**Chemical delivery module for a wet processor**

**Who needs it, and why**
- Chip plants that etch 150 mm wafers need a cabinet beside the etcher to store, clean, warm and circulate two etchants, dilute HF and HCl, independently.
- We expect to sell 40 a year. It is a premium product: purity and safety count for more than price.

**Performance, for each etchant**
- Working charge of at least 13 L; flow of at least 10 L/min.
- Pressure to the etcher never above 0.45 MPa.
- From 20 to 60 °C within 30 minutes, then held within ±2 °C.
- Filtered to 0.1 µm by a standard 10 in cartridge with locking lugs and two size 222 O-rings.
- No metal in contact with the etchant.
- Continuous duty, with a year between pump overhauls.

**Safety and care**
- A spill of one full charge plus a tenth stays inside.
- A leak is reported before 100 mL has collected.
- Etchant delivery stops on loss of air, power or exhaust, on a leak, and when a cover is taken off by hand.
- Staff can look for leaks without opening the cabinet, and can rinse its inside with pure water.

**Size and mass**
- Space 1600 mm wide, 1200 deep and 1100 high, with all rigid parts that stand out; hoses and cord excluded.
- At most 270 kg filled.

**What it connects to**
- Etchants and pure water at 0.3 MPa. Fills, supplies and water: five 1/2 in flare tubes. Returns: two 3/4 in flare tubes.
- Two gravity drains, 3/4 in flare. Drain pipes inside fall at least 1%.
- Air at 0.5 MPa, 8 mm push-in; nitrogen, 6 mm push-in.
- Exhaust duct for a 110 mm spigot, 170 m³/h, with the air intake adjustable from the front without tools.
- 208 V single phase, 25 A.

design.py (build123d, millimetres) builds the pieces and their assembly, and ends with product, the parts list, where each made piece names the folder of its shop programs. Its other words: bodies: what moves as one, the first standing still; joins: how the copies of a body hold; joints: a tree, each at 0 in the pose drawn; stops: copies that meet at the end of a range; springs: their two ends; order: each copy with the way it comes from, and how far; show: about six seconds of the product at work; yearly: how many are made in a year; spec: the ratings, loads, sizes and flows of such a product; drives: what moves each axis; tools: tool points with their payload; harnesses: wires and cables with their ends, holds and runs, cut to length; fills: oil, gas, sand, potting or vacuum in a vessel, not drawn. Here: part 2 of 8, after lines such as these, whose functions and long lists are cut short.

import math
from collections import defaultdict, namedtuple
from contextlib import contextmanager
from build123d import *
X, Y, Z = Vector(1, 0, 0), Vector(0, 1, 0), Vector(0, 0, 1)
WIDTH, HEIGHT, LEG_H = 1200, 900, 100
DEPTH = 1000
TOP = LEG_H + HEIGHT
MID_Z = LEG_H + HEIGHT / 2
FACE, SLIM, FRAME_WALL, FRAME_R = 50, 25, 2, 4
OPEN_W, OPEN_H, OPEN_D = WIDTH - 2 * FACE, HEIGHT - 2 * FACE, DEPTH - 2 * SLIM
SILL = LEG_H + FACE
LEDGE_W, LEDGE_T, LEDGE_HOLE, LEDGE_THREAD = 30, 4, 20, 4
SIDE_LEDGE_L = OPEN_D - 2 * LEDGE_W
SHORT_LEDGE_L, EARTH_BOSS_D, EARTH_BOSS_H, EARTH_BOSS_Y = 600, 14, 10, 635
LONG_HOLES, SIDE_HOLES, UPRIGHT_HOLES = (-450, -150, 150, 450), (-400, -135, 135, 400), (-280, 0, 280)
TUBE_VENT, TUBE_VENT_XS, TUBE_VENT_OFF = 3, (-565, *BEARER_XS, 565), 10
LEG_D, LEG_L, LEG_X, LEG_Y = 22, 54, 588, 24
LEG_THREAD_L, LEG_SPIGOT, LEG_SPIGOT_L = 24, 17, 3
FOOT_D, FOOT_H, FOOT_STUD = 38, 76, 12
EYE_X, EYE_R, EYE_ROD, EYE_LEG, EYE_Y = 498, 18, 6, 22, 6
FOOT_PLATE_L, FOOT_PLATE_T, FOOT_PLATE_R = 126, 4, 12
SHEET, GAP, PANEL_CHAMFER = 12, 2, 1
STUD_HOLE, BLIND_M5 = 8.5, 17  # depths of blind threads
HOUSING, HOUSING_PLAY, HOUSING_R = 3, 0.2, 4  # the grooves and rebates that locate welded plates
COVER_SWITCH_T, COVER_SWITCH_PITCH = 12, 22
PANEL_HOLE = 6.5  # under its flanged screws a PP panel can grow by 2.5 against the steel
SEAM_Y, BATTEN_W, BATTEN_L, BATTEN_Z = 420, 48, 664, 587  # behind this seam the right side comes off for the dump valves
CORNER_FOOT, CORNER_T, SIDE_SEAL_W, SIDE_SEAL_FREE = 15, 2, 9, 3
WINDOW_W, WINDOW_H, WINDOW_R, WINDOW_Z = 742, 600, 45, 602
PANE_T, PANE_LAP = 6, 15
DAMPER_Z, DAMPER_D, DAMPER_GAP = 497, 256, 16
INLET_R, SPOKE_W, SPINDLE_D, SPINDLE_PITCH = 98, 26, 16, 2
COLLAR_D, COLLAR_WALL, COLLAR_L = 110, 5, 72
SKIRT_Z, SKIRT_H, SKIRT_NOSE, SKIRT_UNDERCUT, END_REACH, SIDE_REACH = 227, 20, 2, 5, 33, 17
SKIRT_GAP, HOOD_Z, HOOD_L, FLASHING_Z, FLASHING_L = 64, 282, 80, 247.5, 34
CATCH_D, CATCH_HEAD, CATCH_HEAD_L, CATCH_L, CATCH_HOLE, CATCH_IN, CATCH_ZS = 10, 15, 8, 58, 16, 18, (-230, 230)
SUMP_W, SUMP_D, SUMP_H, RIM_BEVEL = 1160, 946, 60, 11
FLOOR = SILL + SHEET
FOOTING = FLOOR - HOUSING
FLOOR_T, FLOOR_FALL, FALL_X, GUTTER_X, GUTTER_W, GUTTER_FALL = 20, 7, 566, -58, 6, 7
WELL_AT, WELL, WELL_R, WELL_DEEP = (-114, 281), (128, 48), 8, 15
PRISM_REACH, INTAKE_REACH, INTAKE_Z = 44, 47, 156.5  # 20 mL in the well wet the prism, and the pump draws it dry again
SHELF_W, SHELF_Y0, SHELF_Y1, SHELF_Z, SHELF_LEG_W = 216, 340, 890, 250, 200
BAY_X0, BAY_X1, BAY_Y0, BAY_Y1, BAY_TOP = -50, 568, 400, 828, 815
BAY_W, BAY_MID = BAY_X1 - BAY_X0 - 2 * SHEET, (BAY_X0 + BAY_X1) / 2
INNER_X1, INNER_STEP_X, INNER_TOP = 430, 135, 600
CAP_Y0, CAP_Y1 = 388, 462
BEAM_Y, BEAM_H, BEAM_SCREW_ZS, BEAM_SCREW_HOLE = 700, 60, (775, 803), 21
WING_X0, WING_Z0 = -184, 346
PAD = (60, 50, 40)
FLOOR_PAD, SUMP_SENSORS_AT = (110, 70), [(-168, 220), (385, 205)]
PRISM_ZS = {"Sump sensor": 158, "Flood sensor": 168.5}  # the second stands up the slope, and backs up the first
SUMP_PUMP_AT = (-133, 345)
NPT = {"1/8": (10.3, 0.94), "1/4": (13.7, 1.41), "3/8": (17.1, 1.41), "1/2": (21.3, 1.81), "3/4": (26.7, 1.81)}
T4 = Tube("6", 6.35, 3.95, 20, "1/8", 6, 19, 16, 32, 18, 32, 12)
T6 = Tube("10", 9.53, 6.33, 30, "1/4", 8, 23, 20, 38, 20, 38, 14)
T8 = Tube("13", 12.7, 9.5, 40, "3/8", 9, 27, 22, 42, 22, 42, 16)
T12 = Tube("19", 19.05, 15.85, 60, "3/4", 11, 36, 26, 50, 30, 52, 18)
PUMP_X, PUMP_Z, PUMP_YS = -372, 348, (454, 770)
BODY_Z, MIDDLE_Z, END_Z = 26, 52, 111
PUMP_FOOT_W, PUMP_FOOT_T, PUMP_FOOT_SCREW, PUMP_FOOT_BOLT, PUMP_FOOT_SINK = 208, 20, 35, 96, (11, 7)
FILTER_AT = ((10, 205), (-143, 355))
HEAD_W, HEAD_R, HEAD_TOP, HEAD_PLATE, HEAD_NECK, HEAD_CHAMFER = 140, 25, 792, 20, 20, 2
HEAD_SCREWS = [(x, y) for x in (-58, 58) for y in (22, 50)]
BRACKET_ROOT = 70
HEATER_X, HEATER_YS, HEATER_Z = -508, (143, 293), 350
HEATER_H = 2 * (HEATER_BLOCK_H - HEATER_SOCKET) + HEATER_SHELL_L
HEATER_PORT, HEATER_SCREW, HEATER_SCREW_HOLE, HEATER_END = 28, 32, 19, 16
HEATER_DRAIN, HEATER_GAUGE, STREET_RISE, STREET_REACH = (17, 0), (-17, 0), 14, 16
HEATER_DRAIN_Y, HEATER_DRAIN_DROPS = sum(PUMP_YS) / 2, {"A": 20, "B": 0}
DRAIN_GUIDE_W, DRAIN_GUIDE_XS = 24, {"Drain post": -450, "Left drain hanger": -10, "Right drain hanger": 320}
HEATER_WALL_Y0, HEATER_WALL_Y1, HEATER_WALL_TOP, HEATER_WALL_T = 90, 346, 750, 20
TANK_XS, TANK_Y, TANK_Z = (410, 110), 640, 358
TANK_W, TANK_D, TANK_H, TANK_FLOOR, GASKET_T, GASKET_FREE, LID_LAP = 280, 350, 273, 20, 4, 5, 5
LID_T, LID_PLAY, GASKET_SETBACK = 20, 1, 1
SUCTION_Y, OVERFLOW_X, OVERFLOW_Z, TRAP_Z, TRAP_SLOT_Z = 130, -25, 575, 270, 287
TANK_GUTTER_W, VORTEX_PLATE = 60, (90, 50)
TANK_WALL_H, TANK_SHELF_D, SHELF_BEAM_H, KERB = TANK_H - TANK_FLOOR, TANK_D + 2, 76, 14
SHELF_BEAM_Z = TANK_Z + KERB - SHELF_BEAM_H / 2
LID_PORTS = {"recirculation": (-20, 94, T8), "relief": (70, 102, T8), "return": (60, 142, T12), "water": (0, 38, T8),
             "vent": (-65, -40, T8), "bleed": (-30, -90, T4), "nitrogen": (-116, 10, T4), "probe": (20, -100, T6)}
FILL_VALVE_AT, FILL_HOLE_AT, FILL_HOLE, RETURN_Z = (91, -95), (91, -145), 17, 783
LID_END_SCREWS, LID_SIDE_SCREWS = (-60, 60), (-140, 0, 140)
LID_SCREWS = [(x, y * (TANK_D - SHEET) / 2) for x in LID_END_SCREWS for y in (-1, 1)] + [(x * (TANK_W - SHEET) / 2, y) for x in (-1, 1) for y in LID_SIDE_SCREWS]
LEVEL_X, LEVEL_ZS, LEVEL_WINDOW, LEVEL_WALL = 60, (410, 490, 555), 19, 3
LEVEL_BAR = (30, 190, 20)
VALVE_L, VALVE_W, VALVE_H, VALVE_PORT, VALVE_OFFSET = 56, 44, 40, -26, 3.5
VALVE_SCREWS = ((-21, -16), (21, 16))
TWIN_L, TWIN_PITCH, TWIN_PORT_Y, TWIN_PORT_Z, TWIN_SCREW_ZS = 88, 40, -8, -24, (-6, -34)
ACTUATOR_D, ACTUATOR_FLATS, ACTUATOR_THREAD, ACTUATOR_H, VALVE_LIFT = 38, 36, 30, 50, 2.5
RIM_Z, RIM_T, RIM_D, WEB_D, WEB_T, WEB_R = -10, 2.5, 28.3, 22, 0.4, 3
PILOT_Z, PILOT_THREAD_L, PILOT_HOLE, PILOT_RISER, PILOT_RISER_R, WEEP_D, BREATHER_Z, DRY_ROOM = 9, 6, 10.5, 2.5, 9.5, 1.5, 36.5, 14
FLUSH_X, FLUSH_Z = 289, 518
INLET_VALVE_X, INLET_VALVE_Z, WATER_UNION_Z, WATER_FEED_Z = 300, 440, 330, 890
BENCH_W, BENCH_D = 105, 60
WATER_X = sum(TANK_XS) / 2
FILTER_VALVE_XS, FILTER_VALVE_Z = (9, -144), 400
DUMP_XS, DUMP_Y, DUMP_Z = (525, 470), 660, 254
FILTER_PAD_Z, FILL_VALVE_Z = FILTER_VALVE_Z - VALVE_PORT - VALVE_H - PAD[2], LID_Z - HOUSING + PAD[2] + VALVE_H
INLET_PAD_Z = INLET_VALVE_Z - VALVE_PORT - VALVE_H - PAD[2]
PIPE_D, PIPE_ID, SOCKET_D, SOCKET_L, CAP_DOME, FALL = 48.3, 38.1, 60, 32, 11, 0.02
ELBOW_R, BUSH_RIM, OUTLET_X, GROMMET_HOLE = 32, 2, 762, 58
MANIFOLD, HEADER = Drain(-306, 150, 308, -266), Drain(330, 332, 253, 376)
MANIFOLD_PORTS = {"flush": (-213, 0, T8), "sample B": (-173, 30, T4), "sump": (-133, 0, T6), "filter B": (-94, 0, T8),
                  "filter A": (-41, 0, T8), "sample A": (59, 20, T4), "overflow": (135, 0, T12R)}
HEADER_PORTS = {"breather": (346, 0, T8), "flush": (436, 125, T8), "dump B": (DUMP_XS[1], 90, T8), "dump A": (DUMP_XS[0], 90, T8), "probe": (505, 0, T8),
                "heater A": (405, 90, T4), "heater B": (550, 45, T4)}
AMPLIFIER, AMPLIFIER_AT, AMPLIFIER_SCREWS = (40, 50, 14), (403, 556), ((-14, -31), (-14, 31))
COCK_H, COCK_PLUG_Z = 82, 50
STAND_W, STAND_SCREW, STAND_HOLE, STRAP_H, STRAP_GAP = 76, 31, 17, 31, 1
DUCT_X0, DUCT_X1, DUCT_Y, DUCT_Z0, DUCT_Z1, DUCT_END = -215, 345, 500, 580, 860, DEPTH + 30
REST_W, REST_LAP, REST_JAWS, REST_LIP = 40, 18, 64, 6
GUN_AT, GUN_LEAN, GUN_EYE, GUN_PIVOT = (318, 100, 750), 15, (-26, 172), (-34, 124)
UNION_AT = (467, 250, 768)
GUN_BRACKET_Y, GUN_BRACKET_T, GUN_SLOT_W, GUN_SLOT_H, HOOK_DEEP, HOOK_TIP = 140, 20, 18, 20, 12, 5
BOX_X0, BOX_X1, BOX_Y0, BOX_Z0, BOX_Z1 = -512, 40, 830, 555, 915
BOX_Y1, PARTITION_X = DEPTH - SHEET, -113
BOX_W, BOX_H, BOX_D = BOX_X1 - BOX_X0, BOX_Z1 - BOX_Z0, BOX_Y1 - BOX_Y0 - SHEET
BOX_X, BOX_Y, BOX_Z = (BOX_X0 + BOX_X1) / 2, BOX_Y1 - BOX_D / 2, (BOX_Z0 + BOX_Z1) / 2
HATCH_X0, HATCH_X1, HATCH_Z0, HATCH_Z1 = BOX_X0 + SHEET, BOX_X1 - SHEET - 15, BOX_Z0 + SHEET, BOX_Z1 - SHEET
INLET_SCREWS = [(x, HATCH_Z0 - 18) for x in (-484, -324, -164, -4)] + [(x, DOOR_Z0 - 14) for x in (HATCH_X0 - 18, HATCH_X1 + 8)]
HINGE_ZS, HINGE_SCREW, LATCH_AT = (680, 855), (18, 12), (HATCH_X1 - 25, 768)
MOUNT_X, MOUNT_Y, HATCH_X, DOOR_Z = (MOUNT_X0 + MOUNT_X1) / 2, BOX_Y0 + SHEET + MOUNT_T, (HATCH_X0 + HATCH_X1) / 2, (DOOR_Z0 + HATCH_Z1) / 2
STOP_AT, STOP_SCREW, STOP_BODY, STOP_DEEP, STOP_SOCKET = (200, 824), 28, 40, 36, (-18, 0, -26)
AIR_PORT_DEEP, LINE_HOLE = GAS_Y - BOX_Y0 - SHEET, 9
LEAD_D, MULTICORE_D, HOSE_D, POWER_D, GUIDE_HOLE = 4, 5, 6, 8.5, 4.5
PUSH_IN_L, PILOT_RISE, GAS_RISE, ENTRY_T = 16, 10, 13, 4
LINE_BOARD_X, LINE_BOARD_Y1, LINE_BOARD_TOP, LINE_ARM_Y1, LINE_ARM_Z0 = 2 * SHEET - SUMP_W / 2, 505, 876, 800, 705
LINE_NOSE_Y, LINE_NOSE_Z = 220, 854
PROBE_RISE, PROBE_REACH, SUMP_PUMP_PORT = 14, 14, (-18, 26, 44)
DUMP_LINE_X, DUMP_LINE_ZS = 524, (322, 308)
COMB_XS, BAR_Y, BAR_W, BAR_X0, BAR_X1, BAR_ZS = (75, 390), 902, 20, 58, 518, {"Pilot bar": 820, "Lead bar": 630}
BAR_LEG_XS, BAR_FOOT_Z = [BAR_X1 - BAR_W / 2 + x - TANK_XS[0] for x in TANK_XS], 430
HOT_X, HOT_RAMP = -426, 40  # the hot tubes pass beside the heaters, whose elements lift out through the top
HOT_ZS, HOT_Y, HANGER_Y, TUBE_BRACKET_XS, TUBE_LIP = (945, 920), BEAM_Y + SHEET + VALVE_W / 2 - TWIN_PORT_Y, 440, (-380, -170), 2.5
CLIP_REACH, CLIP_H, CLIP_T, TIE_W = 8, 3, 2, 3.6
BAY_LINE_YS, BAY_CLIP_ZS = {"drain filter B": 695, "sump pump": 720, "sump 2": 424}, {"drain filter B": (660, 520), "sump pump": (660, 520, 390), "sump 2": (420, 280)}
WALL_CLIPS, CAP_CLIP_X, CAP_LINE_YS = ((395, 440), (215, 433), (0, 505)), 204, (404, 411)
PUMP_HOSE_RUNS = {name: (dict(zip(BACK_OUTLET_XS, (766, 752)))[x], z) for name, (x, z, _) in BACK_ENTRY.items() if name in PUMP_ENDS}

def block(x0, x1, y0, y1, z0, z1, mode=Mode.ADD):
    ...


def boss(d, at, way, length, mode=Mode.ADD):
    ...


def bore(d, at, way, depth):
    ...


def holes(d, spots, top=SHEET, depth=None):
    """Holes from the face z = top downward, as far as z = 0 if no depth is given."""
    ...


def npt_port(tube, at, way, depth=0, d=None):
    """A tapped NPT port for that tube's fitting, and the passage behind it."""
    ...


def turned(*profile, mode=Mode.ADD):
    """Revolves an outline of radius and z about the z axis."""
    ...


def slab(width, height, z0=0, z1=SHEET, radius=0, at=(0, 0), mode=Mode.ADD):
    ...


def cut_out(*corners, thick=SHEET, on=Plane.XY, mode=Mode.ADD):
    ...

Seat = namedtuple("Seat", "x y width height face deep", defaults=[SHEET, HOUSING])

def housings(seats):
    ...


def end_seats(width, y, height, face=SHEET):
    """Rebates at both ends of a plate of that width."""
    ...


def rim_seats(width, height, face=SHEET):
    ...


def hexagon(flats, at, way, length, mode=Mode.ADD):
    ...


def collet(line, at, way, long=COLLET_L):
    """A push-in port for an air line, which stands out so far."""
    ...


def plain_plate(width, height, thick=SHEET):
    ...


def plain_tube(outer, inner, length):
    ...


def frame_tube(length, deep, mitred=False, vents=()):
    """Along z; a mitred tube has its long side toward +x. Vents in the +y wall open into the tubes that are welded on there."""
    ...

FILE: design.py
def make_post():
    return frame_tube(HEIGHT, SLIM, True)


def make_long_rail():
    return frame_tube(WIDTH, SLIM, True, TUBE_VENT_XS)


def make_side_rail():
    return frame_tube(OPEN_D, FACE)


def make_bearer():
    return frame_tube(OPEN_D, SLIM)


def ledge(length, stations):
    with BuildPart() as piece:
        block(-length / 2, length / 2, 0, LEDGE_W, 0, LEDGE_T)
        holes(LEDGE_THREAD, [(s, LEDGE_HOLE) for s in stations], LEDGE_T)
    return piece.part


# The last two holes of a ledge can take a cover switch
LONG_STATIONS, SIDE_STATIONS = ((*stations, stations[-1] + COVER_SWITCH_PITCH) for stations in (LONG_HOLES, SIDE_HOLES))


def make_long_ledge():
    return ledge(OPEN_W, LONG_STATIONS)


def make_side_ledge():
    return ledge(SIDE_LEDGE_L, SIDE_STATIONS)


SHORT_LEDGE_Y = (DEPTH + SIDE_LEDGE_L - SHORT_LEDGE_L) / 2
SHORT_STATIONS = [DEPTH / 2 + station - SHORT_LEDGE_Y for station in SIDE_STATIONS[-2:]]


def make_short_ledge():
    """It ends behind the heaters."""
    return ledge(SHORT_LEDGE_L, SHORT_STATIONS)


def make_upright_ledge():
    with BuildPart() as piece:
        add(ledge(OPEN_H - 2 * LEDGE_W, UPRIGHT_HOLES))
        holes(CATCH_HOLE, [(z, CATCH_IN) for z in CATCH_ZS], LEDGE_T)
    return piece.part


def make_earth_boss():
    """Stainless, welded to the frame, and masked when that is coated."""
    return plain_tube(EARTH_BOSS_D, LEDGE_THREAD, EARTH_BOSS_H)


def make_leg():
    outer, stud, spigot, top = LEG_D / 2, FOOT_STUD / 2, LEG_SPIGOT / 2 - 0.15, LEG_L + LEG_SPIGOT_L
    with BuildPart() as piece:
        turned((stud, 0), (outer - 1.5, 0), (outer, 1.5), (outer, LEG_L), (spigot, LEG_L), (spigot, top - 0.5), (spigot - 0.5, top), (stud, top))
        bore(FOOT_STUD + 1, (0, 0, LEG_THREAD_L), Z, LEG_L)
    return piece.part


def make_levelling_foot():
    with BuildPart() as piece:
        turned((0, 0), (FOOT_D / 2, 0), (FOOT_D / 2, 6), (FOOT_D / 2 - 3, 9), (9, 13), (8, 18), (FOOT_STUD / 2, 18), (FOOT_STUD / 2, FOOT_H), (0, FOOT_H))
        hexagon(17, (0, 0, 18), Z, 8)
    return piece.part


def make_foot_plate():
    """It lies under a corner of the frame, and carries leg and eye. The origin is the leg's axis."""
    end, start = WIDTH / 2 - LEG_X, WIDTH / 2 - LEG_X - FOOT_PLATE_L
    with BuildPart() as piece:
        cut_out((start, -LEG_Y, 2), (end, -LEG_Y, FOOT_PLATE_R), (end, LEG_Y, FOOT_PLATE_R), (start, LEG_Y, 2), thick=FOOT_PLATE_T)
        holes(LEG_SPIGOT, [(0, 0)], FOOT_PLATE_T)
    return piece.part


def make_tie_down_eye():
    with BuildPart() as piece:
        with BuildLine() as path:
            Line((-EYE_R, EYE_LEG), (-EYE_R, 0))
            ThreePointArc((-EYE_R, 0), (0, -EYE_R), (EYE_R, 0))
            Line((EYE_R, 0), (EYE_R, EYE_LEG))
        with BuildSketch(Plane((-EYE_R, EYE_LEG, 0), x_dir=X, z_dir=-Y)):
            Circle(EYE_ROD / 2)
        sweep(path=path.wire())
    return piece.part


# Panels. Upright plates are drawn as seen from the front or from the right, with z toward the viewer.

def drain_z(drain, x):
    return drain.z - FALL * (x - drain.x)


PANEL_W, PANEL_H, PANEL_D = OPEN_W - 2 * GAP, OPEN_H - 2 * GAP, OPEN_D - 2 * GAP
SIDE_PANEL_D = PANEL_D - 2 * CORNER_T
WALL_X, ACCESS_Z, TAG_REACH = WIDTH / 2 - SHEET, SILL + PANEL_H / 2, 30
UPRIGHT_SCREWS = [(side * (OPEN_W / 2 - LEDGE_HOLE), z) for side in (-1, 1) for z in UPRIGHT_HOLES]
REAR_SCREWS = [(x, side * (OPEN_H / 2 - LEDGE_HOLE)) for side in (-1, 1) for x in LONG_HOLES] + UPRIGHT_SCREWS
SIDE_SCREWS = [(y, side * (OPEN_H / 2 - LEDGE_HOLE)) for side in (-1, 1) for y in SIDE_HOLES]
FRONT_SWITCH = (LONG_HOLES[-1] + COVER_SWITCH_PITCH / 2, TOP - FACE - LEDGE_HOLE)
TOP_SWITCH = (LEDGE_HOLE - OPEN_W / 2, DEPTH / 2 + SIDE_HOLES[-1] + COVER_SWITCH_PITCH / 2)
COVER_SWITCH_SCREWS, MAGNETS = [(side * COVER_SWITCH_PITCH / 2, 0) for side in (-1, 1)], [(x, z) for x, z in UPRIGHT_SCREWS if z]
ACCESS_STUDS = [(x, z + MID_Z - ACCESS_Z) for x, z in MAGNETS] + [(FRONT_SWITCH[0], FRONT_SWITCH[1] - TAG_REACH - ACCESS_Z)]
CATCHES = [(side * (OPEN_W / 2 - CATCH_IN), z + MID_Z - ACCESS_Z) for side in (-1, 1) for z in CATCH_ZS]
# Bulkhead unions in the rear panel: x, z, tube
BULKHEADS = {"water": (INLET_VALVE_X + VALVE_L / 2 + T8.rise, WATER_UNION_Z, T8)}
for loop, tank_x in zip("AB", TANK_XS):
    BULKHEADS |= {f"supply {loop}": (tank_x + TWIN_PITCH / 2, BAY_TOP - VALVE_H - T8.rise, T8),
                  f"return {loop}": (tank_x + LID_PORTS["return"][0], RETURN_Z, T12),
                  f"fill {loop}": (tank_x + FILL_VALVE_AT[0], FILL_VALVE_Z + VALVE_PORT, T8)}


def make_access_panel():
    with BuildPart() as piece:
        slab(PANEL_W, PANEL_H, radius=2)
        slab(WINDOW_W, WINDOW_H, radius=WINDOW_R, at=(0, WINDOW_Z - ACCESS_Z), mode=Mode.SUBTRACT)
        chamfer(piece.edges().group_by(Axis.Z)[-1], PANEL_CHAMFER)
        holes(4, ACCESS_STUDS, STUD_HOLE)  # for the strikers and the tag
        holes(CATCH_D, CATCHES, STUD_HOLE)
    return piece.part


def make_catch_pin():
    """Its end below z = 0 is cemented into the panel."""
    shank, head, foot, neck = CATCH_D / 2 - 0.05, CATCH_HEAD / 2, 0.5 - STUD_HOLE, CATCH_L - CATCH_HEAD_L
    with BuildPart() as piece:
        turned((0, foot), (shank - 0.5, foot), (shank, foot + 0.5), (shank, neck), (head, neck), (head, neck + 2), (shank - 1, CATCH_L), (0, CATCH_L))
    return piece.part


def skirt(length, reach):
    """A bevelled strip along x, with its back on y = 0. Its underside falls too, so that drops leave at the nose."""
    with BuildPart() as piece:
        cut_out((0, SKIRT_UNDERCUT), (reach, 0), (reach, SKIRT_NOSE), (0, SKIRT_H), thick=length, on=Plane.YZ.offset(-length / 2))
    return piece.part


# The skirts of the right side, from front to rear. The drain header passes between the first two, under a hood.
END_SKIRT_L = PANEL_W - 2 * LEDGE_W
RIGHT_SKIRTS = {"Right skirt": (SLIM + LEDGE_W, HEADER.y - SKIRT_GAP / 2), "Seam skirt": (HEADER.y + SKIRT_GAP / 2, SEAM_Y), "Service skirt": (SEAM_Y, DEPTH - SLIM - LEDGE_W)}


def right_side_skirt(name):
    start, end = RIGHT_SKIRTS[name]
    return skirt(end - start - 0.5, SIDE_REACH)


def make_front_skirt():
    return skirt(END_SKIRT_L, END_REACH)


def make_rear_skirt():
    return skirt(END_SKIRT_L, END_REACH)


def make_left_skirt():
    return skirt(SIDE_LEDGE_L - 0.5, SIDE_REACH)


def make_right_skirt():
    return right_side_skirt("Right skirt")


def make_seam_skirt():
    return right_side_skirt("Seam skirt")


def make_service_skirt():
    return right_side_skirt("Service skirt")


def make_header_hood():
    return skirt(HOOD_L, SIDE_REACH)


def make_corner_flashing():
    return skirt(FLASHING_L, END_REACH)


def make_corner_angle():
    """Along z, with the heel at the origin: the foot on the post lies toward +x, the lap toward +y."""
    with BuildPart() as piece:
        cut_out((0, 0), (CORNER_FOOT, 0), (CORNER_FOOT, CORNER_T), (CORNER_T, CORNER_T), (CORNER_T, LEDGE_W), (0, LEDGE_W), thick=OPEN_H, on=Plane.XY.offset(-OPEN_H / 2))
    return piece.part


def make_window():
    """The origin is the middle of the air inlet."""
    with BuildPart() as piece:
        slab(WINDOW_W + 2 * PANE_LAP, WINDOW_H + 2 * PANE_LAP, 0, PANE_T, WINDOW_R + PANE_LAP, (0, WINDOW_Z - DAMPER_Z))
        with BuildSketch() as inlets:
            Circle(INLET_R)
            Rectangle(SPOKE_W, 3 * INLET_R, mode=Mode.SUBTRACT)
            Rectangle(3 * INLET_R, SPOKE_W, mode=Mode.SUBTRACT)
            fillet(inlets.vertices(), 5)
        extrude(amount=PANE_T, mode=Mode.SUBTRACT)
        holes(SPINDLE_D, [(0, 0)], PANE_T)
    return piece.part


def make_damper_disc():
    return plain_tube(DAMPER_D, SPINDLE_D, PANE_T)


SPINDLE_IN, SPINDLE_OUT, HUB_T, KNOB_H, KNOB_HOLE = 2 * PANE_T + DAMPER_GAP + 10, 9, 8, 18, 15


def make_damper_spindle():
    r = SPINDLE_D / 2
    with BuildPart() as piece:
        turned((0, -SPINDLE_IN), (r - 1.5, -SPINDLE_IN), (r, 1.5 - SPINDLE_IN), (r, SPINDLE_OUT - 1.5), (r - 1.5, SPINDLE_OUT), (0, SPINDLE_OUT))
    return piece.part


def make_damper_knob():
    with BuildPart() as piece:
        turned((SPINDLE_D / 2, 0), (12, 0), (12, 3), (19, 7), (19, KNOB_H, 3), (0, KNOB_H), (0, KNOB_HOLE), (SPINDLE_D / 2, KNOB_HOLE))
    return piece.part


def make_damper_hub():
    """The lock nut behind the disc."""
    with BuildPart() as piece:
        turned((SPINDLE_D / 2, 0), (25, 0), (25, HUB_T - 2), (23, HUB_T), (SPINDLE_D / 2, HUB_T))
    return piece.part


def make_top_panel():
    with BuildPart() as piece:
        slab(PANEL_W, PANEL_D, radius=2)
        holes(4, [(TOP_SWITCH[0] + TAG_REACH, TOP_SWITCH[1] - DEPTH / 2)], STUD_HOLE)
    return piece.part


def make_left_panel():
    y, z = STOP_AT[0] - DEPTH / 2, STOP_AT[1] - MID_Z
    with BuildPart() as piece:
        slab(SIDE_PANEL_D, PANEL_H, radius=2)
        holes(PANEL_HOLE, SIDE_SCREWS)
        holes(4, [(y, z - STOP_SCREW), (y, z + STOP_SCREW)])
        holes(STOP_BODY + 1, [(y, z)])
    return piece.part


GUN = Pos(*GUN_AT) * Rot(0, GUN_LEAN, 0)
HOOK_AT = (GUN * Pos(GUN_EYE[0], 0, GUN_EYE[1])).position + Z * GUN_SLOT_H / 2
SERVICE_PANEL_SEATS = [Seat(SEAM_Y - DEPTH / 2, BATTEN_Z - MID_Z, BATTEN_W, BATTEN_L, 0)]
BATTEN_SCREWS = [(BATTEN_W / 4, z) for z in UPRIGHT_HOLES]
RIGHT_PANEL_SEATS = [*SERVICE_PANEL_SEATS, Seat(UNION_AT[1] - DEPTH / 2, UNION_AT[2] - SHEET / 2 - MID_Z, 56, SHEET, 0),
                     Seat(GUN_BRACKET_Y - GUN_BRACKET_T / 2 - DEPTH / 2, round(HOOK_AT.Z) - 48 - MID_Z, GUN_BRACKET_T, 66, 0)]


def side_of_seam(side):
    """The right side's plate before (-1) or behind (1) the seam."""
    seam, edge = SEAM_Y - DEPTH / 2 + side * GAP / 2, side * SIDE_PANEL_D / 2
    slab(abs(edge - seam), PANEL_H, radius=2, at=((seam + edge) / 2, 0))
    holes(PANEL_HOLE, [(y, z) for y, z in SIDE_SCREWS if side * y > 0])


def make_service_panel():
    """It is clear, so that one sees beneath the tanks and along the gap behind them."""
    with BuildPart() as piece:
        side_of_seam(1)
        holes(5, [(SEAM_Y + y - DEPTH / 2, BATTEN_Z + z - MID_Z) for y, z in BATTEN_SCREWS])
        housings(SERVICE_PANEL_SEATS)
    return piece.part


def make_panel_batten():
    with BuildPart() as piece:
        slab(BATTEN_W, BATTEN_L)
        holes(4, BATTEN_SCREWS)
    return piece.part


def make_right_panel():
    with BuildPart() as piece:
        side_of_seam(-1)
        holes(GROMMET_HOLE, [(d.y - DEPTH / 2, drain_z(d, WALL_X + SHEET / 2) - MID_Z) for d in (MANIFOLD, HEADER)])
        housings(RIGHT_PANEL_SEATS)
    return piece.part


def hinge_screws(side):
    return [(HATCH_X0 + side * HINGE_SCREW[0], z + dz * HINGE_SCREW[1]) for z in HINGE_ZS for dz in (-1, 1)]


COMB_ROOT_Z, COMB_ROOT = 700, 100
REAR_PANEL_SEATS = [*[Seat(BOX_X, z - MID_Z, BOX_W, 2 * SHEET) for z in (HATCH_Z0, HATCH_Z1)],
                    *[seat._replace(x=seat.x + BOX_X) for seat in end_seats(BOX_W, BOX_Z - MID_Z, BOX_H - 2 * SHEET)],
                    *[Seat(x, COMB_ROOT_Z - MID_Z, SHEET, COMB_ROOT) for x in COMB_XS], Seat(INLET_VALVE_X, INLET_PAD_Z + PAD[2] / 2 - MID_Z, PAD[0], PAD[2])]


def make_rear_panel():
    with BuildPart() as piece:
        slab(PANEL_W, PANEL_H, radius=2)
        holes(PANEL_HOLE, REAR_SCREWS)
        slab(HATCH_X1 - HATCH_X0, HATCH_Z1 - HATCH_Z0, radius=4, at=(HATCH_X, BOX_Z - MID_Z), mode=Mode.SUBTRACT)
        holes(COLLAR_D + 0.2, [(DUCT_X1, DUCT_Z1 - MID_Z)])
        for x, z, tube in BULKHEADS.values():
            holes(tube.nut + 3.5, [(x, z - MID_Z)])
        holes(4, [(x, z - MID_Z) for x, z in INLET_SCREWS + hinge_screws(-1)])
        housings(REAR_PANEL_SEATS)
    return piece.part


def make_exhaust_collar():
    return plain_tube(COLLAR_D, COLLAR_D - 2 * COLLAR_WALL, COLLAR_L)


def stud_disc(d, thick, stud, length):
    with BuildPart() as piece:
        turned((0, -length), (stud / 2, -length), (stud / 2, 0), (d / 2, 0), (d / 2, thick), (0, thick))
    return piece.part


def make_cover_switch():
    with BuildPart() as piece:
        slab(36, 50, 0, COVER_SWITCH_T, 3, (0, 17))
        holes(4.5, COVER_SWITCH_SCREWS, COVER_SWITCH_T)
    return piece.part


# Sump, shelves and tank bay: PP sheet, hot-gas welded

BAY_L, BAY_FEET = BAY_Y1 - BAY_Y0 - SHEET, (60, 34)
BENCH_X, BENCH_H = sum(DUMP_XS) / 2, DUMP_Z - VALVE_PORT - VALVE_H - FOOTING
STAND_TOE = 22


def on_floor(x0, x1, y0, y1):
    return Seat((x0 + x1) / 2, (y0 + y1 - DEPTH) / 2, x1 - x0, y1 - y0)


FLOOR_SEATS = [*rim_seats(SUMP_W, SUMP_D),
               on_floor(-SUMP_W / 2, SHEET + HEATER_WALL_T - SUMP_W / 2, HEATER_WALL_Y0, HEATER_WALL_Y1),
               on_floor(-SUMP_W / 2, LINE_BOARD_X, HEATER_WALL_Y1, LINE_BOARD_Y1),
               on_floor(BAY_X0, INNER_X1, BAY_Y0, BAY_Y0 + SHEET),
               *[on_floor(x, x + SHEET, *ys) for x in (BAY_X0, BAY_X1 - SHEET) for ys in ((BAY_Y0 + SHEET - HOUSING, BAY_Y0 + SHEET + BAY_FEET[0]), (BAY_Y1 - BAY_FEET[1], BAY_Y1))],
               *[Seat(drain.stand, drain.y - (STAND_TOE + DEPTH) / 2, SHEET, STAND_W + STAND_TOE) for drain in (MANIFOLD, HEADER)],
               *[Seat(PUMP_X, y - DEPTH / 2, SHELF_LEG_W, SHEET) for y in PUMP_YS],
               *[Seat(x, y - DEPTH / 2, *FLOOR_PAD) for x, y in (*SUMP_SENSORS_AT, SUMP_PUMP_AT)],
               Seat(BENCH_X, DUMP_Y - DEPTH / 2, BENCH_W, BENCH_D)]
FLOOR_SEATS = [seat._replace(face=FLOOR_T, deep=SILL + FLOOR_T - FOOTING) for seat in FLOOR_SEATS]


def floor_z(x):
    return SILL + FLOOR_T - FLOOR_FALL + FLOOR_FALL * (x - GUTTER_X) / (math.copysign(FALL_X, x - GUTTER_X) - GUTTER_X)


def well_outline():
    with BuildSketch(mode=Mode.PRIVATE) as outline:
        with Locations((WELL_AT[0], WELL_AT[1] - DEPTH / 2)):
            RectangleRounded(*WELL, WELL_R)
    return outline.sketch


def make_sump_floor():
    """Nothing pierces it. Its falls are cut from the solid, and its housings have one level floor."""
    well, valley, end = well_outline(), FLOOR_T - FLOOR_FALL, SUMP_D / 2
    with BuildPart() as piece:
        slab(SUMP_W, SUMP_D, 0, FLOOR_T)
        cut_out((-FALL_X, FLOOR_T), (GUTTER_X, valley), (FALL_X, FLOOR_T), thick=SUMP_D, on=Plane.XZ.offset(-end), mode=Mode.SUBTRACT)
        cut_out((-end, valley), (WELL_AT[1] - DEPTH / 2, valley - GUTTER_FALL), (end, valley), (end, FLOOR_T), (-end, FLOOR_T),
                thick=GUTTER_W, on=Plane.YZ.offset(GUTTER_X - GUTTER_W / 2), mode=Mode.SUBTRACT)
        extrude(Pos(0, 0, FLOOR_T) * well, WELL_DEEP, dir=-Z, mode=Mode.SUBTRACT)
        housings(FLOOR_SEATS)
    return piece.part


SUMP_WALL_SEATS = end_seats(SUMP_W, 0, SUMP_H + HOUSING)


def make_sump_long_wall():
    with BuildPart() as piece:
        slab(SUMP_W, SUMP_H + HOUSING)
        housings(SUMP_WALL_SEATS)
    return piece.part


def make_sump_side_wall():
    """Its top falls to the inner face, z = 0, and takes the drip of a side skirt."""
    long, half = SUMP_D - 2 * (SHEET - HOUSING), (SUMP_H + HOUSING) / 2
    with BuildPart() as piece:
        cut_out((-half, 0), (half - RIM_BEVEL, 0), (half, RIM_BEVEL), (half, SHEET), (-half, SHEET), thick=long, on=Plane.YZ.offset(-long / 2))
    return piece.part


FLOOR_PAD_SCREWS, FLOOR_PAD_TOP = ((-40, 0), (40, 0)), FOOTING + SHEET


def make_floor_pad():
    """It takes the screws that must not pierce the sump."""
    with BuildPart() as piece:
        slab(*FLOOR_PAD)
        holes(4, FLOOR_PAD_SCREWS)
    return piece.part


SHELF_Y, FOOT_Z = (SHELF_Y0 + SHELF_Y1) / 2, (BODY_Z + MIDDLE_Z) / 2
PUMP_BOLTS = [(x * PUMP_FOOT_BOLT, y * FOOT_Z) for x in (-1, 1) for y in (-1, 1)]
PUMP_SHELF_SEATS = [*[Seat(0, y - SHELF_Y, SHELF_LEG_W, SHEET, 0) for y in PUMP_YS], Seat(DRAIN_GUIDE_XS["Drain post"] - PUMP_X, HEATER_DRAIN_Y - SHELF_Y, SHEET, DRAIN_GUIDE_W)]


def make_pump_shelf():
    with BuildPart() as piece:
        slab(SHELF_W, SHELF_Y1 - SHELF_Y0, radius=3)
        holes(6, [(x, y + pump_y - SHELF_Y) for pump_y in PUMP_YS for x, y in PUMP_BOLTS])
        housings(PUMP_SHELF_SEATS)
    return piece.part


def make_shelf_leg():
    """The origin lies on the floor."""
    with BuildPart() as piece:
        block(-SHELF_LEG_W / 2, SHELF_LEG_W / 2, -HOUSING, SHELF_Z - SHEET + HOUSING - FLOOR, 0, SHEET)
    return piece.part


BRACKET_L, FILTER_WALL_TOP, GUSSET_L, GUSSET_H = BAY_Y0 + SHEET - FILTER_AT[0][1], HEAD_TOP + HOUSING, 118, 100


def filter_seats(k, x0, z0):
    """For the gusset and the valve pad of filter k, in a wall whose origin is at x0 and z0."""
    return [Seat(FILTER_AT[k][0] - x0, HEAD_TOP + (HOUSING - GUSSET_H) / 2 - z0, SHEET, GUSSET_H + HOUSING),
            Seat(FILTER_VALVE_XS[k] - x0, FILTER_PAD_Z + PAD[2] / 2 - z0, PAD[0], PAD[2])]


def filter_pilot_hole(k, x0, z0):
    holes(GUIDE_HOLE, [(FILTER_VALVE_XS[k] - ACTUATOR_FLATS / 2 - PILOT_RISE - x0, FILTER_VALVE_Z - VALVE_PORT + PILOT_Z - z0)])


INNER_WALL_SEATS = [*filter_seats(0, BAY_X0, FLOOR), Seat(SHEET / 2, (HEAD_TOP - FLOOR) / 2, SHEET, FILTER_WALL_TOP - FOOTING, 0)]

def make_inner_wall():
    """The origin is the left edge, on the floor."""
    wide, step, low, high = INNER_X1 - BAY_X0, INNER_STEP_X - BAY_X0, INNER_TOP + HOUSING - FLOOR, FILTER_WALL_TOP - FLOOR
    with BuildPart() as piece:
        cut_out((0, -HOUSING), (wide, -HOUSING), (wide, low), (step, low, 4), (step, high), (0, high))
        slab(T12.nut + 6, 60, radius=18, at=(MANIFOLD_PORTS["overflow"][0] - BAY_X0, TRAP_SLOT_Z - FLOOR), mode=Mode.SUBTRACT)
        holes(T4.nut + 6, [(HEADER_PORTS["heater A"][0] - BAY_X0, drain_z(HEADER, HEADER_PORTS["heater A"][0]) - FLOOR)])
        holes(5, [(FLUSH_X - BAY_X0, FLUSH_Z + z - FLOOR) for z in TWIN_SCREW_ZS])
        holes(4, [(x - BAY_X0, z - CLIP_REACH - FLOOR) for x, z in WALL_CLIPS])
        filter_pilot_hole(0, BAY_X0, FLOOR)
        housings(INNER_WALL_SEATS)
    return piece.part


CAP_X0 = INNER_STEP_X + 2 * HOUSING_R
CAP_GROOVE_L = INNER_X1 - CAP_X0 + HOUSING + 1  # the cap slides along the inner wall into its housing
WALL_CAP_SEATS = [Seat(CAP_GROOVE_L / 2, BAY_Y0 + SHEET / 2 - CAP_Y0, CAP_GROOVE_L, SHEET, 0)]


def make_wall_cap():
    with BuildPart() as piece:
        block(0, BAY_X1 - SHEET + HOUSING - CAP_X0, 0, CAP_Y1 - CAP_Y0, 0, SHEET)
        holes(4, [(CAP_CLIP_X - CAP_X0, y + side * CLIP_REACH - CAP_Y0) for y, side in zip(CAP_LINE_YS, (-1, 1))])
        housings(WALL_CAP_SEATS)
    return piece.part


def on_bay_wall(y, z):
    return y - BAY_Y0 - SHEET, z - FLOOR


def bay_seats(face):
    """For the tank shelf, its beams and the valve beam."""
    return [Seat(*on_bay_wall(TANK_Y, TANK_Z - SHEET / 2), TANK_SHELF_D + 2 * HOUSING, SHEET, face),
            *[Seat(*on_bay_wall(TANK_Y + side * (TANK_SHELF_D + SHEET) / 2, SHELF_BEAM_Z), SHEET, SHELF_BEAM_H, face) for side in (-1, 1)],
            Seat(*on_bay_wall(BEAM_Y + SHEET / 2, BAY_TOP - BEAM_H / 2), SHEET, BEAM_H, face)]


WING_Y, WING_NOTCH = FILTER_AT[1][1] + BRACKET_L, (32, 38)
BAY_WALL_SEATS = [*bay_seats(SHEET), Seat(*on_bay_wall(DUCT_Y, BAY_TOP), REST_W, 2 * REST_LAP),
                  Seat(*on_bay_wall(WING_Y - SHEET / 2, (WING_Z0 + WING_NOTCH[1] + FILTER_WALL_TOP) / 2), SHEET, FILTER_WALL_TOP - WING_Z0 - WING_NOTCH[1], 0)]
RIGHT_BAY_WALL_SEATS = [*bay_seats(0), Seat(*on_bay_wall((CAP_Y0 + CAP_Y1) / 2, INNER_TOP + SHEET / 2), CAP_Y1 - CAP_Y0, SHEET, 0)]


def bay_wall():
    """The origin is the rear face of the inner wall, on the floor. The arch passes the tubes, and lets a spill run to the gutter."""
    front_foot, rear_foot, high = BAY_FEET[0], BAY_L - BAY_FEET[1], BAY_TOP - FLOOR
    cut_out((-HOUSING, -HOUSING), (front_foot, -HOUSING), (front_foot, 180, 8), (rear_foot, 180, 8), (rear_foot, -HOUSING), (BAY_L, -HOUSING), (BAY_L, high), (-HOUSING, high))
    holes(5.5, [on_bay_wall(BEAM_Y + SHEET / 2, z) for z in BEAM_SCREW_ZS])


def make_bay_wall():
    with BuildPart() as piece:
        bay_wall()
        slab(100, 100, radius=20, at=on_bay_wall(625, 732), mode=Mode.SUBTRACT)
        holes(PIPE_D + 0.2, [on_bay_wall(DUCT_Y, DUCT_Z0)])
        holes(4, [on_bay_wall(y + CLIP_REACH, z) for name, y in BAY_LINE_YS.items() for z in BAY_CLIP_ZS[name]])
        housings(BAY_WALL_SEATS)
    return piece.part


def make_right_bay_wall():
    with BuildPart() as piece:
        bay_wall()
        holes(4, [on_bay_wall(AMPLIFIER_AT[0] - u, AMPLIFIER_AT[1] + v) for u, v in AMPLIFIER_SCREWS])
        housings(RIGHT_BAY_WALL_SEATS)
    return piece.part


WING_WALL_SEATS = filter_seats(1, WING_X0, WING_Z0)


def make_wing_wall():
    wide, high, notch = BAY_X0 + HOUSING - WING_X0, FILTER_WALL_TOP - WING_Z0, BAY_X0 - WING_X0 - WING_NOTCH[0]
    with BuildPart() as piece:
        cut_out((0, 0), (notch, 0), (notch, WING_NOTCH[1], 8), (wide, WING_NOTCH[1]), (wide, high), (0, high))
        filter_pilot_hole(1, WING_X0, WING_Z0)
        housings(WING_WALL_SEATS)
    return piece.part


CLEAT = (TANK_XS[0] - TANK_XS[1] - TANK_W - 2, 200)
DRAIN_HANGERS, BAY_SPAN = ("Left drain hanger", "Right drain hanger"), BAY_W + 2 * HOUSING
TANK_SHELF_SEATS = [Seat(WATER_X - BAY_MID, 0, *CLEAT), *[Seat(DRAIN_GUIDE_XS[name] - BAY_MID, HEATER_DRAIN_Y - TANK_Y, SHEET, DRAIN_GUIDE_W, 0) for name in DRAIN_HANGERS]]


def make_tank_shelf():
    with BuildPart() as piece:
        slab(BAY_SPAN, TANK_SHELF_D + 2 * HOUSING)
        for x in TANK_XS:
            slab(130, 2 * SUCTION_Y + 56, radius=25, at=(x - BAY_MID, 0), mode=Mode.SUBTRACT)
        housings(TANK_SHELF_SEATS)
    return piece.part


SHELF_BEAM_SEATS = [Seat(0, TANK_Z - SHEET / 2 - SHELF_BEAM_Z, BAY_SPAN, SHEET)]


def make_shelf_beam():
    """The dump valves' lines pass the rear one, and heater B's drain tube the front one."""
    drain = heater_drain_at("B", HEADER_PORTS["heater B"][0])
    with BuildPart() as piece:
        slab(BAY_SPAN, SHELF_BEAM_H)
        holes(LINE_HOLE, [(DUMP_LINE_X - BAY_MID, z - SHELF_BEAM_Z) for z in DUMP_LINE_ZS])
        holes(8, [(BAY_MID - drain.X, round(drain.Z - FALL * (HEATER_DRAIN_Y - TANK_Y + TANK_SHELF_D / 2)) - SHELF_BEAM_Z)])
        housings(SHELF_BEAM_SEATS)
    return piece.part


def make_tank_cleat():
    return plain_plate(*CLEAT)


VALVE_BEAM_SEATS = [Seat(DUCT_X1 - BAY_MID, BEAM_H / 2, REST_W, 2 * REST_LAP)]
BEAM_END_HOLES = [(Vector(side * BAY_SPAN / 2, z - BAY_TOP + BEAM_H / 2, SHEET / 2), -side * X) for side in (-1, 1) for z in BEAM_SCREW_ZS]


def make_valve_beam():
    with BuildPart() as piece:
        slab(BAY_SPAN, BEAM_H)
        holes(5, [(x - BAY_MID, BEAM_H / 2 + z) for x in (*TANK_XS, WATER_X) for z in TWIN_SCREW_ZS])
        for at, way in BEAM_END_HOLES:
            bore(5, at, way, BEAM_SCREW_HOLE)
        housings(VALVE_BEAM_SEATS)
    return piece.part


FILTER_BRACKET_SEATS = [Seat(0, BRACKET_L - SHEET / 2, BRACKET_ROOT, SHEET, 0), Seat(0, BRACKET_L - SHEET + (HOUSING - GUSSET_L) / 2, SHEET, GUSSET_L + HOUSING, 0)]


def make_filter_bracket():
    """The origin is the filter's axis."""
    half, root = HEAD_W / 2, BRACKET_ROOT / 2
    right = [(46, 58, 12), (46, 8), (half, 8), (half, 75), (root, 115, 10), (root, BRACKET_L)]
    with BuildPart() as piece:
        cut_out(*right, *[(-c[0], *c[1:]) for c in reversed(right)])
        holes(6.6, HEAD_SCREWS)
        housings(FILTER_BRACKET_SEATS)
    return piece.part


def make_filter_gusset():
    with BuildPart() as piece:
        cut_out((HOUSING, HOUSING), (-GUSSET_L, HOUSING), (-GUSSET_L, -SHEET), (-SHEET, -GUSSET_H), (HOUSING, -GUSSET_H))
    return piece.part


HEATER_SCREWS = [(y + side * HEATER_SCREW, HEATER_Z + z) for y in HEATER_YS for side in (-1, 1) for z in (HEATER_PORT, HEATER_H - HEATER_PORT)]


def make_heater_wall():
    wide, high = HEATER_WALL_Y1 - HEATER_WALL_Y0, HEATER_WALL_TOP - FLOOR
    with BuildPart() as piece:
        cut_out((0, -HOUSING), (wide, -HOUSING), (wide, high, HOUSING_R), (0, high, HOUSING_R), thick=HEATER_WALL_T)
        holes(6.6, [(y - HEATER_WALL_Y0, z - FLOOR) for y, z in HEATER_SCREWS], HEATER_WALL_T)
    return piece.part


BENCH_SCREWS = [(x - BENCH_X + v, -u) for x in DUMP_XS for u, v in VALVE_SCREWS]


def make_valve_bench():
    with BuildPart() as piece:
        slab(BENCH_W, BENCH_D, 0, BENCH_H)
        holes(5, BENCH_SCREWS, BENCH_H, BLIND_M5)
    return piece.part


def leak_sensor(name):
    with BuildPart() as piece:
        slab(92, 18, 0, 4, 4)
        holes(4.5, FLOOR_PAD_SCREWS, 4)
        turned((0, 4), (12, 4), (12, 16), (9, 20), (0, 20))
        block(-6, 6, 0, PRISM_REACH + 6, 0, 4)
        boss(10, (0, PRISM_REACH, 0), -Z, FLOOR_PAD_TOP - PRISM_ZS[name])
    return piece.part


SUMP_PUMP_H = 60


def make_sump_pump():
    with BuildPart() as piece:
        slab(92, 40, 0, 4, 4)
        holes(4.5, FLOOR_PAD_SCREWS, 4)
        slab(64, 52, 4, SUMP_PUMP_H, 6)
        block(-8, 8, -INTAKE_REACH - 8, -20, 6, 22)
        boss(10, (0, -INTAKE_REACH, 6), -Z, 6 + FLOOR_PAD_TOP - INTAKE_Z)
        npt_port(T6, (0, 0, SUMP_PUMP_H), -Z, SUMP_PUMP_H - 10, 8)
        collet(LEAD_D, SUMP_PUMP_PORT, Y)
        bore(5, (0, 0, 14), -Y, INTAKE_REACH)
        bore(6, (0, -INTAKE_REACH, 18), -Z, 18 + FLOOR_PAD_TOP - INTAKE_Z)
    return piece.part


# Supports of leads, air lines and the long tubes. They are drawn at their own heights

HANGER_ROOT_Z, TUBE_BRACKET_Z0 = 850, 760
LINE_BOARD_SEATS = [Seat(HANGER_Y, (HANGER_ROOT_Z + LINE_BOARD_TOP) / 2, SHEET, LINE_BOARD_TOP - HANGER_ROOT_Z)]


def make_line_board():
    """It stands behind the heater wall and on its top edge, its nose reaches over the heaters, and its arm to the control box."""
    ledge_y = HEATER_WALL_Y1 - 2 * SHEET
    with BuildPart() as piece:
        cut_out((HEATER_WALL_Y1, FOOTING), (LINE_BOARD_Y1, FOOTING), (LINE_BOARD_Y1, LINE_ARM_Z0, 40), (LINE_ARM_Y1, LINE_ARM_Z0, 6),
                (LINE_ARM_Y1, LINE_BOARD_TOP, 6), (LINE_NOSE_Y, LINE_BOARD_TOP, 6), (LINE_NOSE_Y, LINE_NOSE_Z, 6), (ledge_y, LINE_NOSE_Z, 40),
                (ledge_y, HEATER_WALL_TOP), (HEATER_WALL_Y1, HEATER_WALL_TOP, HOUSING_R))
        housings(LINE_BOARD_SEATS)
    return piece.part


def tube_jaws(at):
    """The hot tubes snap into holes that break out of the plate's edge."""
    holes(T8.d + 0.3, [(at, z) for z in HOT_ZS])


def make_tube_hanger():
    root, edge, top = LINE_BOARD_X - HOUSING, HOT_X + TUBE_LIP, HOT_ZS[0] + 16
    with BuildPart() as piece:
        cut_out((root, HANGER_ROOT_Z), (root + 16, HANGER_ROOT_Z), (edge, HOT_ZS[1] - 20), (edge, top), (edge - 24, top), (root + 16, LINE_BOARD_TOP, 10), (root, LINE_BOARD_TOP))
        tube_jaws(HOT_X)
    return piece.part


def make_tube_bracket():
    """It stands on the back of the control box, and guides the pumps' air lines too."""
    root, edge, top = BOX_Y0 + HOUSING, HOT_Y - TUBE_LIP, HOT_ZS[0] + 16
    with BuildPart() as piece:
        cut_out((root, TUBE_BRACKET_Z0), (root, HATCH_Z1 - SHEET), (root - 16, HATCH_Z1 - SHEET, 10), (edge + 24, top), (edge, top), (edge, TUBE_BRACKET_Z0))
        tube_jaws(HOT_Y)
        holes(LINE_HOLE, PUMP_HOSE_RUNS.values())
    return piece.part


def make_line_comb():
    """It stands on the rear panel, and its two prongs carry the bars."""
    root, tip, low, high = BOX_Y1 + HOUSING, BAR_Y + SHEET - HOUSING, COMB_ROOT_Z - COMB_ROOT / 2, COMB_ROOT_Z + COMB_ROOT / 2
    bottom, top, throat = BAR_ZS["Lead bar"] - BAR_W / 2, BAR_ZS["Pilot bar"] + BAR_W / 2, tip + 20
    with BuildPart() as piece:
        cut_out((tip, bottom), (throat + BAR_W, bottom), (root - 16, low, 10), (root, low), (root, high), (root - 16, high, 10), (throat + BAR_W, top), (tip, top),
                (tip, top - BAR_W), (throat, top - BAR_W, 10), (throat, bottom + BAR_W, 10), (tip, bottom + BAR_W))
    return piece.part


BAR_SEATS = {name: [Seat(x, z, SHEET, BAR_W, 0) for x in COMB_XS] for name, z in BAR_ZS.items()}


def make_pilot_bar():
    with BuildPart() as piece:
        slab(BAR_X1 - BAR_X0, BAR_W, radius=6, at=((BAR_X0 + BAR_X1) / 2, BAR_ZS["Pilot bar"]))
        housings(BAR_SEATS["Pilot bar"])
    return piece.part


def make_lead_bar():
    low, high = (BAR_ZS["Lead bar"] + side * BAR_W / 2 for side in (-1, 1))
    (a0, a1), (b0, b1) = ((x - BAR_W / 2, x + BAR_W / 2) for x in BAR_LEG_XS)
    with BuildPart() as piece:
        cut_out((BAR_X0, high, 6), (BAR_X0, low, 6), (b0, low, 6), (b0, BAR_FOOT_Z, 6), (b1, BAR_FOOT_Z, 6), (b1, low, 6),
                (a0, low, 6), (a0, BAR_FOOT_Z, 6), (a1, BAR_FOOT_Z, 6), (a1, high, BAR_W))
        housings(BAR_SEATS["Lead bar"])
    return piece.part


def heater_drain_at(loop, x=HEATER_X + HEATER_DRAIN[0], y=HEATER_DRAIN_Y):
    """A point of a heater's drain tube, on its way back or across."""
    run = x - HEATER_X - HEATER_DRAIN[0] + y - HEATER_YS[1] - STREET_REACH - COCK_H
    return Vector(x, y, HEATER_Z - STREET_RISE - HEATER_DRAIN_DROPS[loop] - FALL * run)


def drain_guide(name, root):
    """It reaches up or down from a shelf at that height, and holds both drain tubes to their fall."""
    zs = [round(heater_drain_at(loop, DRAIN_GUIDE_XS[name]).Z, 1) for loop in "AB"]
    low, high = min(root, zs[0] - SHEET), max(root, zs[1] + SHEET)
    with BuildPart() as piece:
        block(-DRAIN_GUIDE_W / 2, DRAIN_GUIDE_W / 2, round(low), round(high), 0, SHEET)
        holes(7, [(0, z) for z in zs])
    return piece.part


def make_drain_post():
    return drain_guide("Drain post", SHELF_Z - HOUSING)


def make_left_drain_hanger():
    return drain_guide("Left drain hanger", TANK_Z - SHEET + HOUSING)


def make_right_drain_hanger():
    return drain_guide("Right drain hanger", TANK_Z - SHEET + HOUSING)


# Tanks

TANK_FLOOR_SEATS, LEVEL_BAR_Z = rim_seats(TANK_W, TANK_D, TANK_FLOOR), (LEVEL_ZS[0] + LEVEL_ZS[-1]) / 2
TANK_FRONT_SEATS, TANK_BACK_SEATS = (end_seats(TANK_W, (TANK_WALL_H - HOUSING) / 2, TANK_WALL_H + HOUSING, face) for face in (0, SHEET))
TANK_BACK_SEATS.append(Seat(LEVEL_X, LEVEL_BAR_Z - TANK_Z - TANK_FLOOR, *LEVEL_BAR[:2], 0))


def make_tank_floor():
    with BuildPart() as piece:
        slab(TANK_W, TANK_D, 0, TANK_FLOOR)
        slab(TANK_GUTTER_W, 2 * SUCTION_Y + 44, TANK_FLOOR - 4, TANK_FLOOR, 20, mode=Mode.SUBTRACT)  # gutter to both outlets
        holes(NPT[T12.npt][0], [(0, SUCTION_Y)], TANK_FLOOR)
        holes(NPT[T8.npt][0], [(0, 0)], TANK_FLOOR)
        housings(TANK_FLOOR_SEATS)
    return piece.part


VORTEX_PLATE_SEATS = [Seat(0, 0, TANK_GUTTER_W, 2 * VORTEX_PLATE[1], 0)]


def make_vortex_plate():
    """It bridges the gutter over the suction port, so that the pump draws no gas at the low level."""
    with BuildPart() as piece:
        slab(*VORTEX_PLATE, radius=3)
        housings(VORTEX_PLATE_SEATS)
    return piece.part


def tank_wall(width, screws, seats=(), back=False):
    """The origin is the middle, on the tank's floor."""
    with BuildPart() as piece:
        block(-width / 2, width / 2, -HOUSING, TANK_WALL_H, 0, SHEET)
        housings(seats)
        for x in screws:
            bore(5, (x, TANK_WALL_H, SHEET / 2), -Y, BLIND_M5)
        if back:
            holes(LEVEL_WINDOW, [(LEVEL_X, z - TANK_Z - TANK_FLOOR) for z in LEVEL_ZS], SHEET - LEVEL_WALL)
            holes(NPT[T12.npt][0], [(OVERFLOW_X, OVERFLOW_Z - TANK_Z - TANK_FLOOR)])
    return piece.part


def make_tank_front():
    return tank_wall(TANK_W, LID_END_SCREWS, TANK_FRONT_SEATS)


def make_tank_back():
    return tank_wall(TANK_W, LID_END_SCREWS, TANK_BACK_SEATS, True)


def make_tank_side():
    return tank_wall(TANK_D - 2 * (SHEET - HOUSING), LID_SIDE_SCREWS)


def make_level_bar():
    with BuildPart() as piece:
        slab(LEVEL_BAR[0], LEVEL_BAR[1], 0, LEVEL_BAR[2])
        holes(18, [(0, z - LEVEL_BAR_Z) for z in LEVEL_ZS], LEVEL_BAR[2])
    return piece.part


def make_lid_gasket():
    """It lies back from the walls, behind the lid's spigot, and 130 N on each screw squeeze it by a fifth."""
    with BuildPart() as piece:
        slab(TANK_W + 2 * LID_LAP, TANK_D + 2 * LID_LAP, 0, GASKET_FREE, 5)
        slab(TANK_W - 2 * (SHEET - GASKET_SETBACK), TANK_D - 2 * (SHEET - GASKET_SETBACK), 0, GASKET_FREE, 3, mode=Mode.SUBTRACT)
        holes(5.5, LID_SCREWS, GASKET_FREE)
    return piece.part


LID_W, LID_D, LID_REBATE = TANK_W + 2 * LID_LAP, TANK_D + 2 * LID_LAP, LID_LAP + SHEET + LID_PLAY
TANK_LID_SEATS = [Seat(*FILL_VALVE_AT, PAD[1], PAD[0], LID_T),
                  *[Seat(side * (LID_W - LID_REBATE) / 2, 0, LID_REBATE, LID_D, 0, LID_T - SHEET) for side in (-1, 1)],
                  *[Seat(0, side * (LID_D - LID_REBATE) / 2, LID_W, LID_REBATE, 0, LID_T - SHEET) for side in (-1, 1)]]


def make_tank_lid():
    """Its rim is rebated, so that its middle hangs into the tank and condensate drips from there, clear of the gasket."""
    with BuildPart() as piece:
        slab(LID_W, LID_D, 0, LID_T, 5)
        holes(5.5, LID_SCREWS, LID_T)
        holes(FILL_HOLE, [FILL_HOLE_AT], LID_T)
        for x, y, tube in LID_PORTS.values():
            holes(NPT[tube.npt][0], [(x, y)], LID_T)
        housings(TANK_LID_SEATS)
    return piece.part


# Air-operated diaphragm valves, normally closed

CUP_Z, CLAMP_Z = RIM_Z - WEB_R, RIM_Z + RIM_T
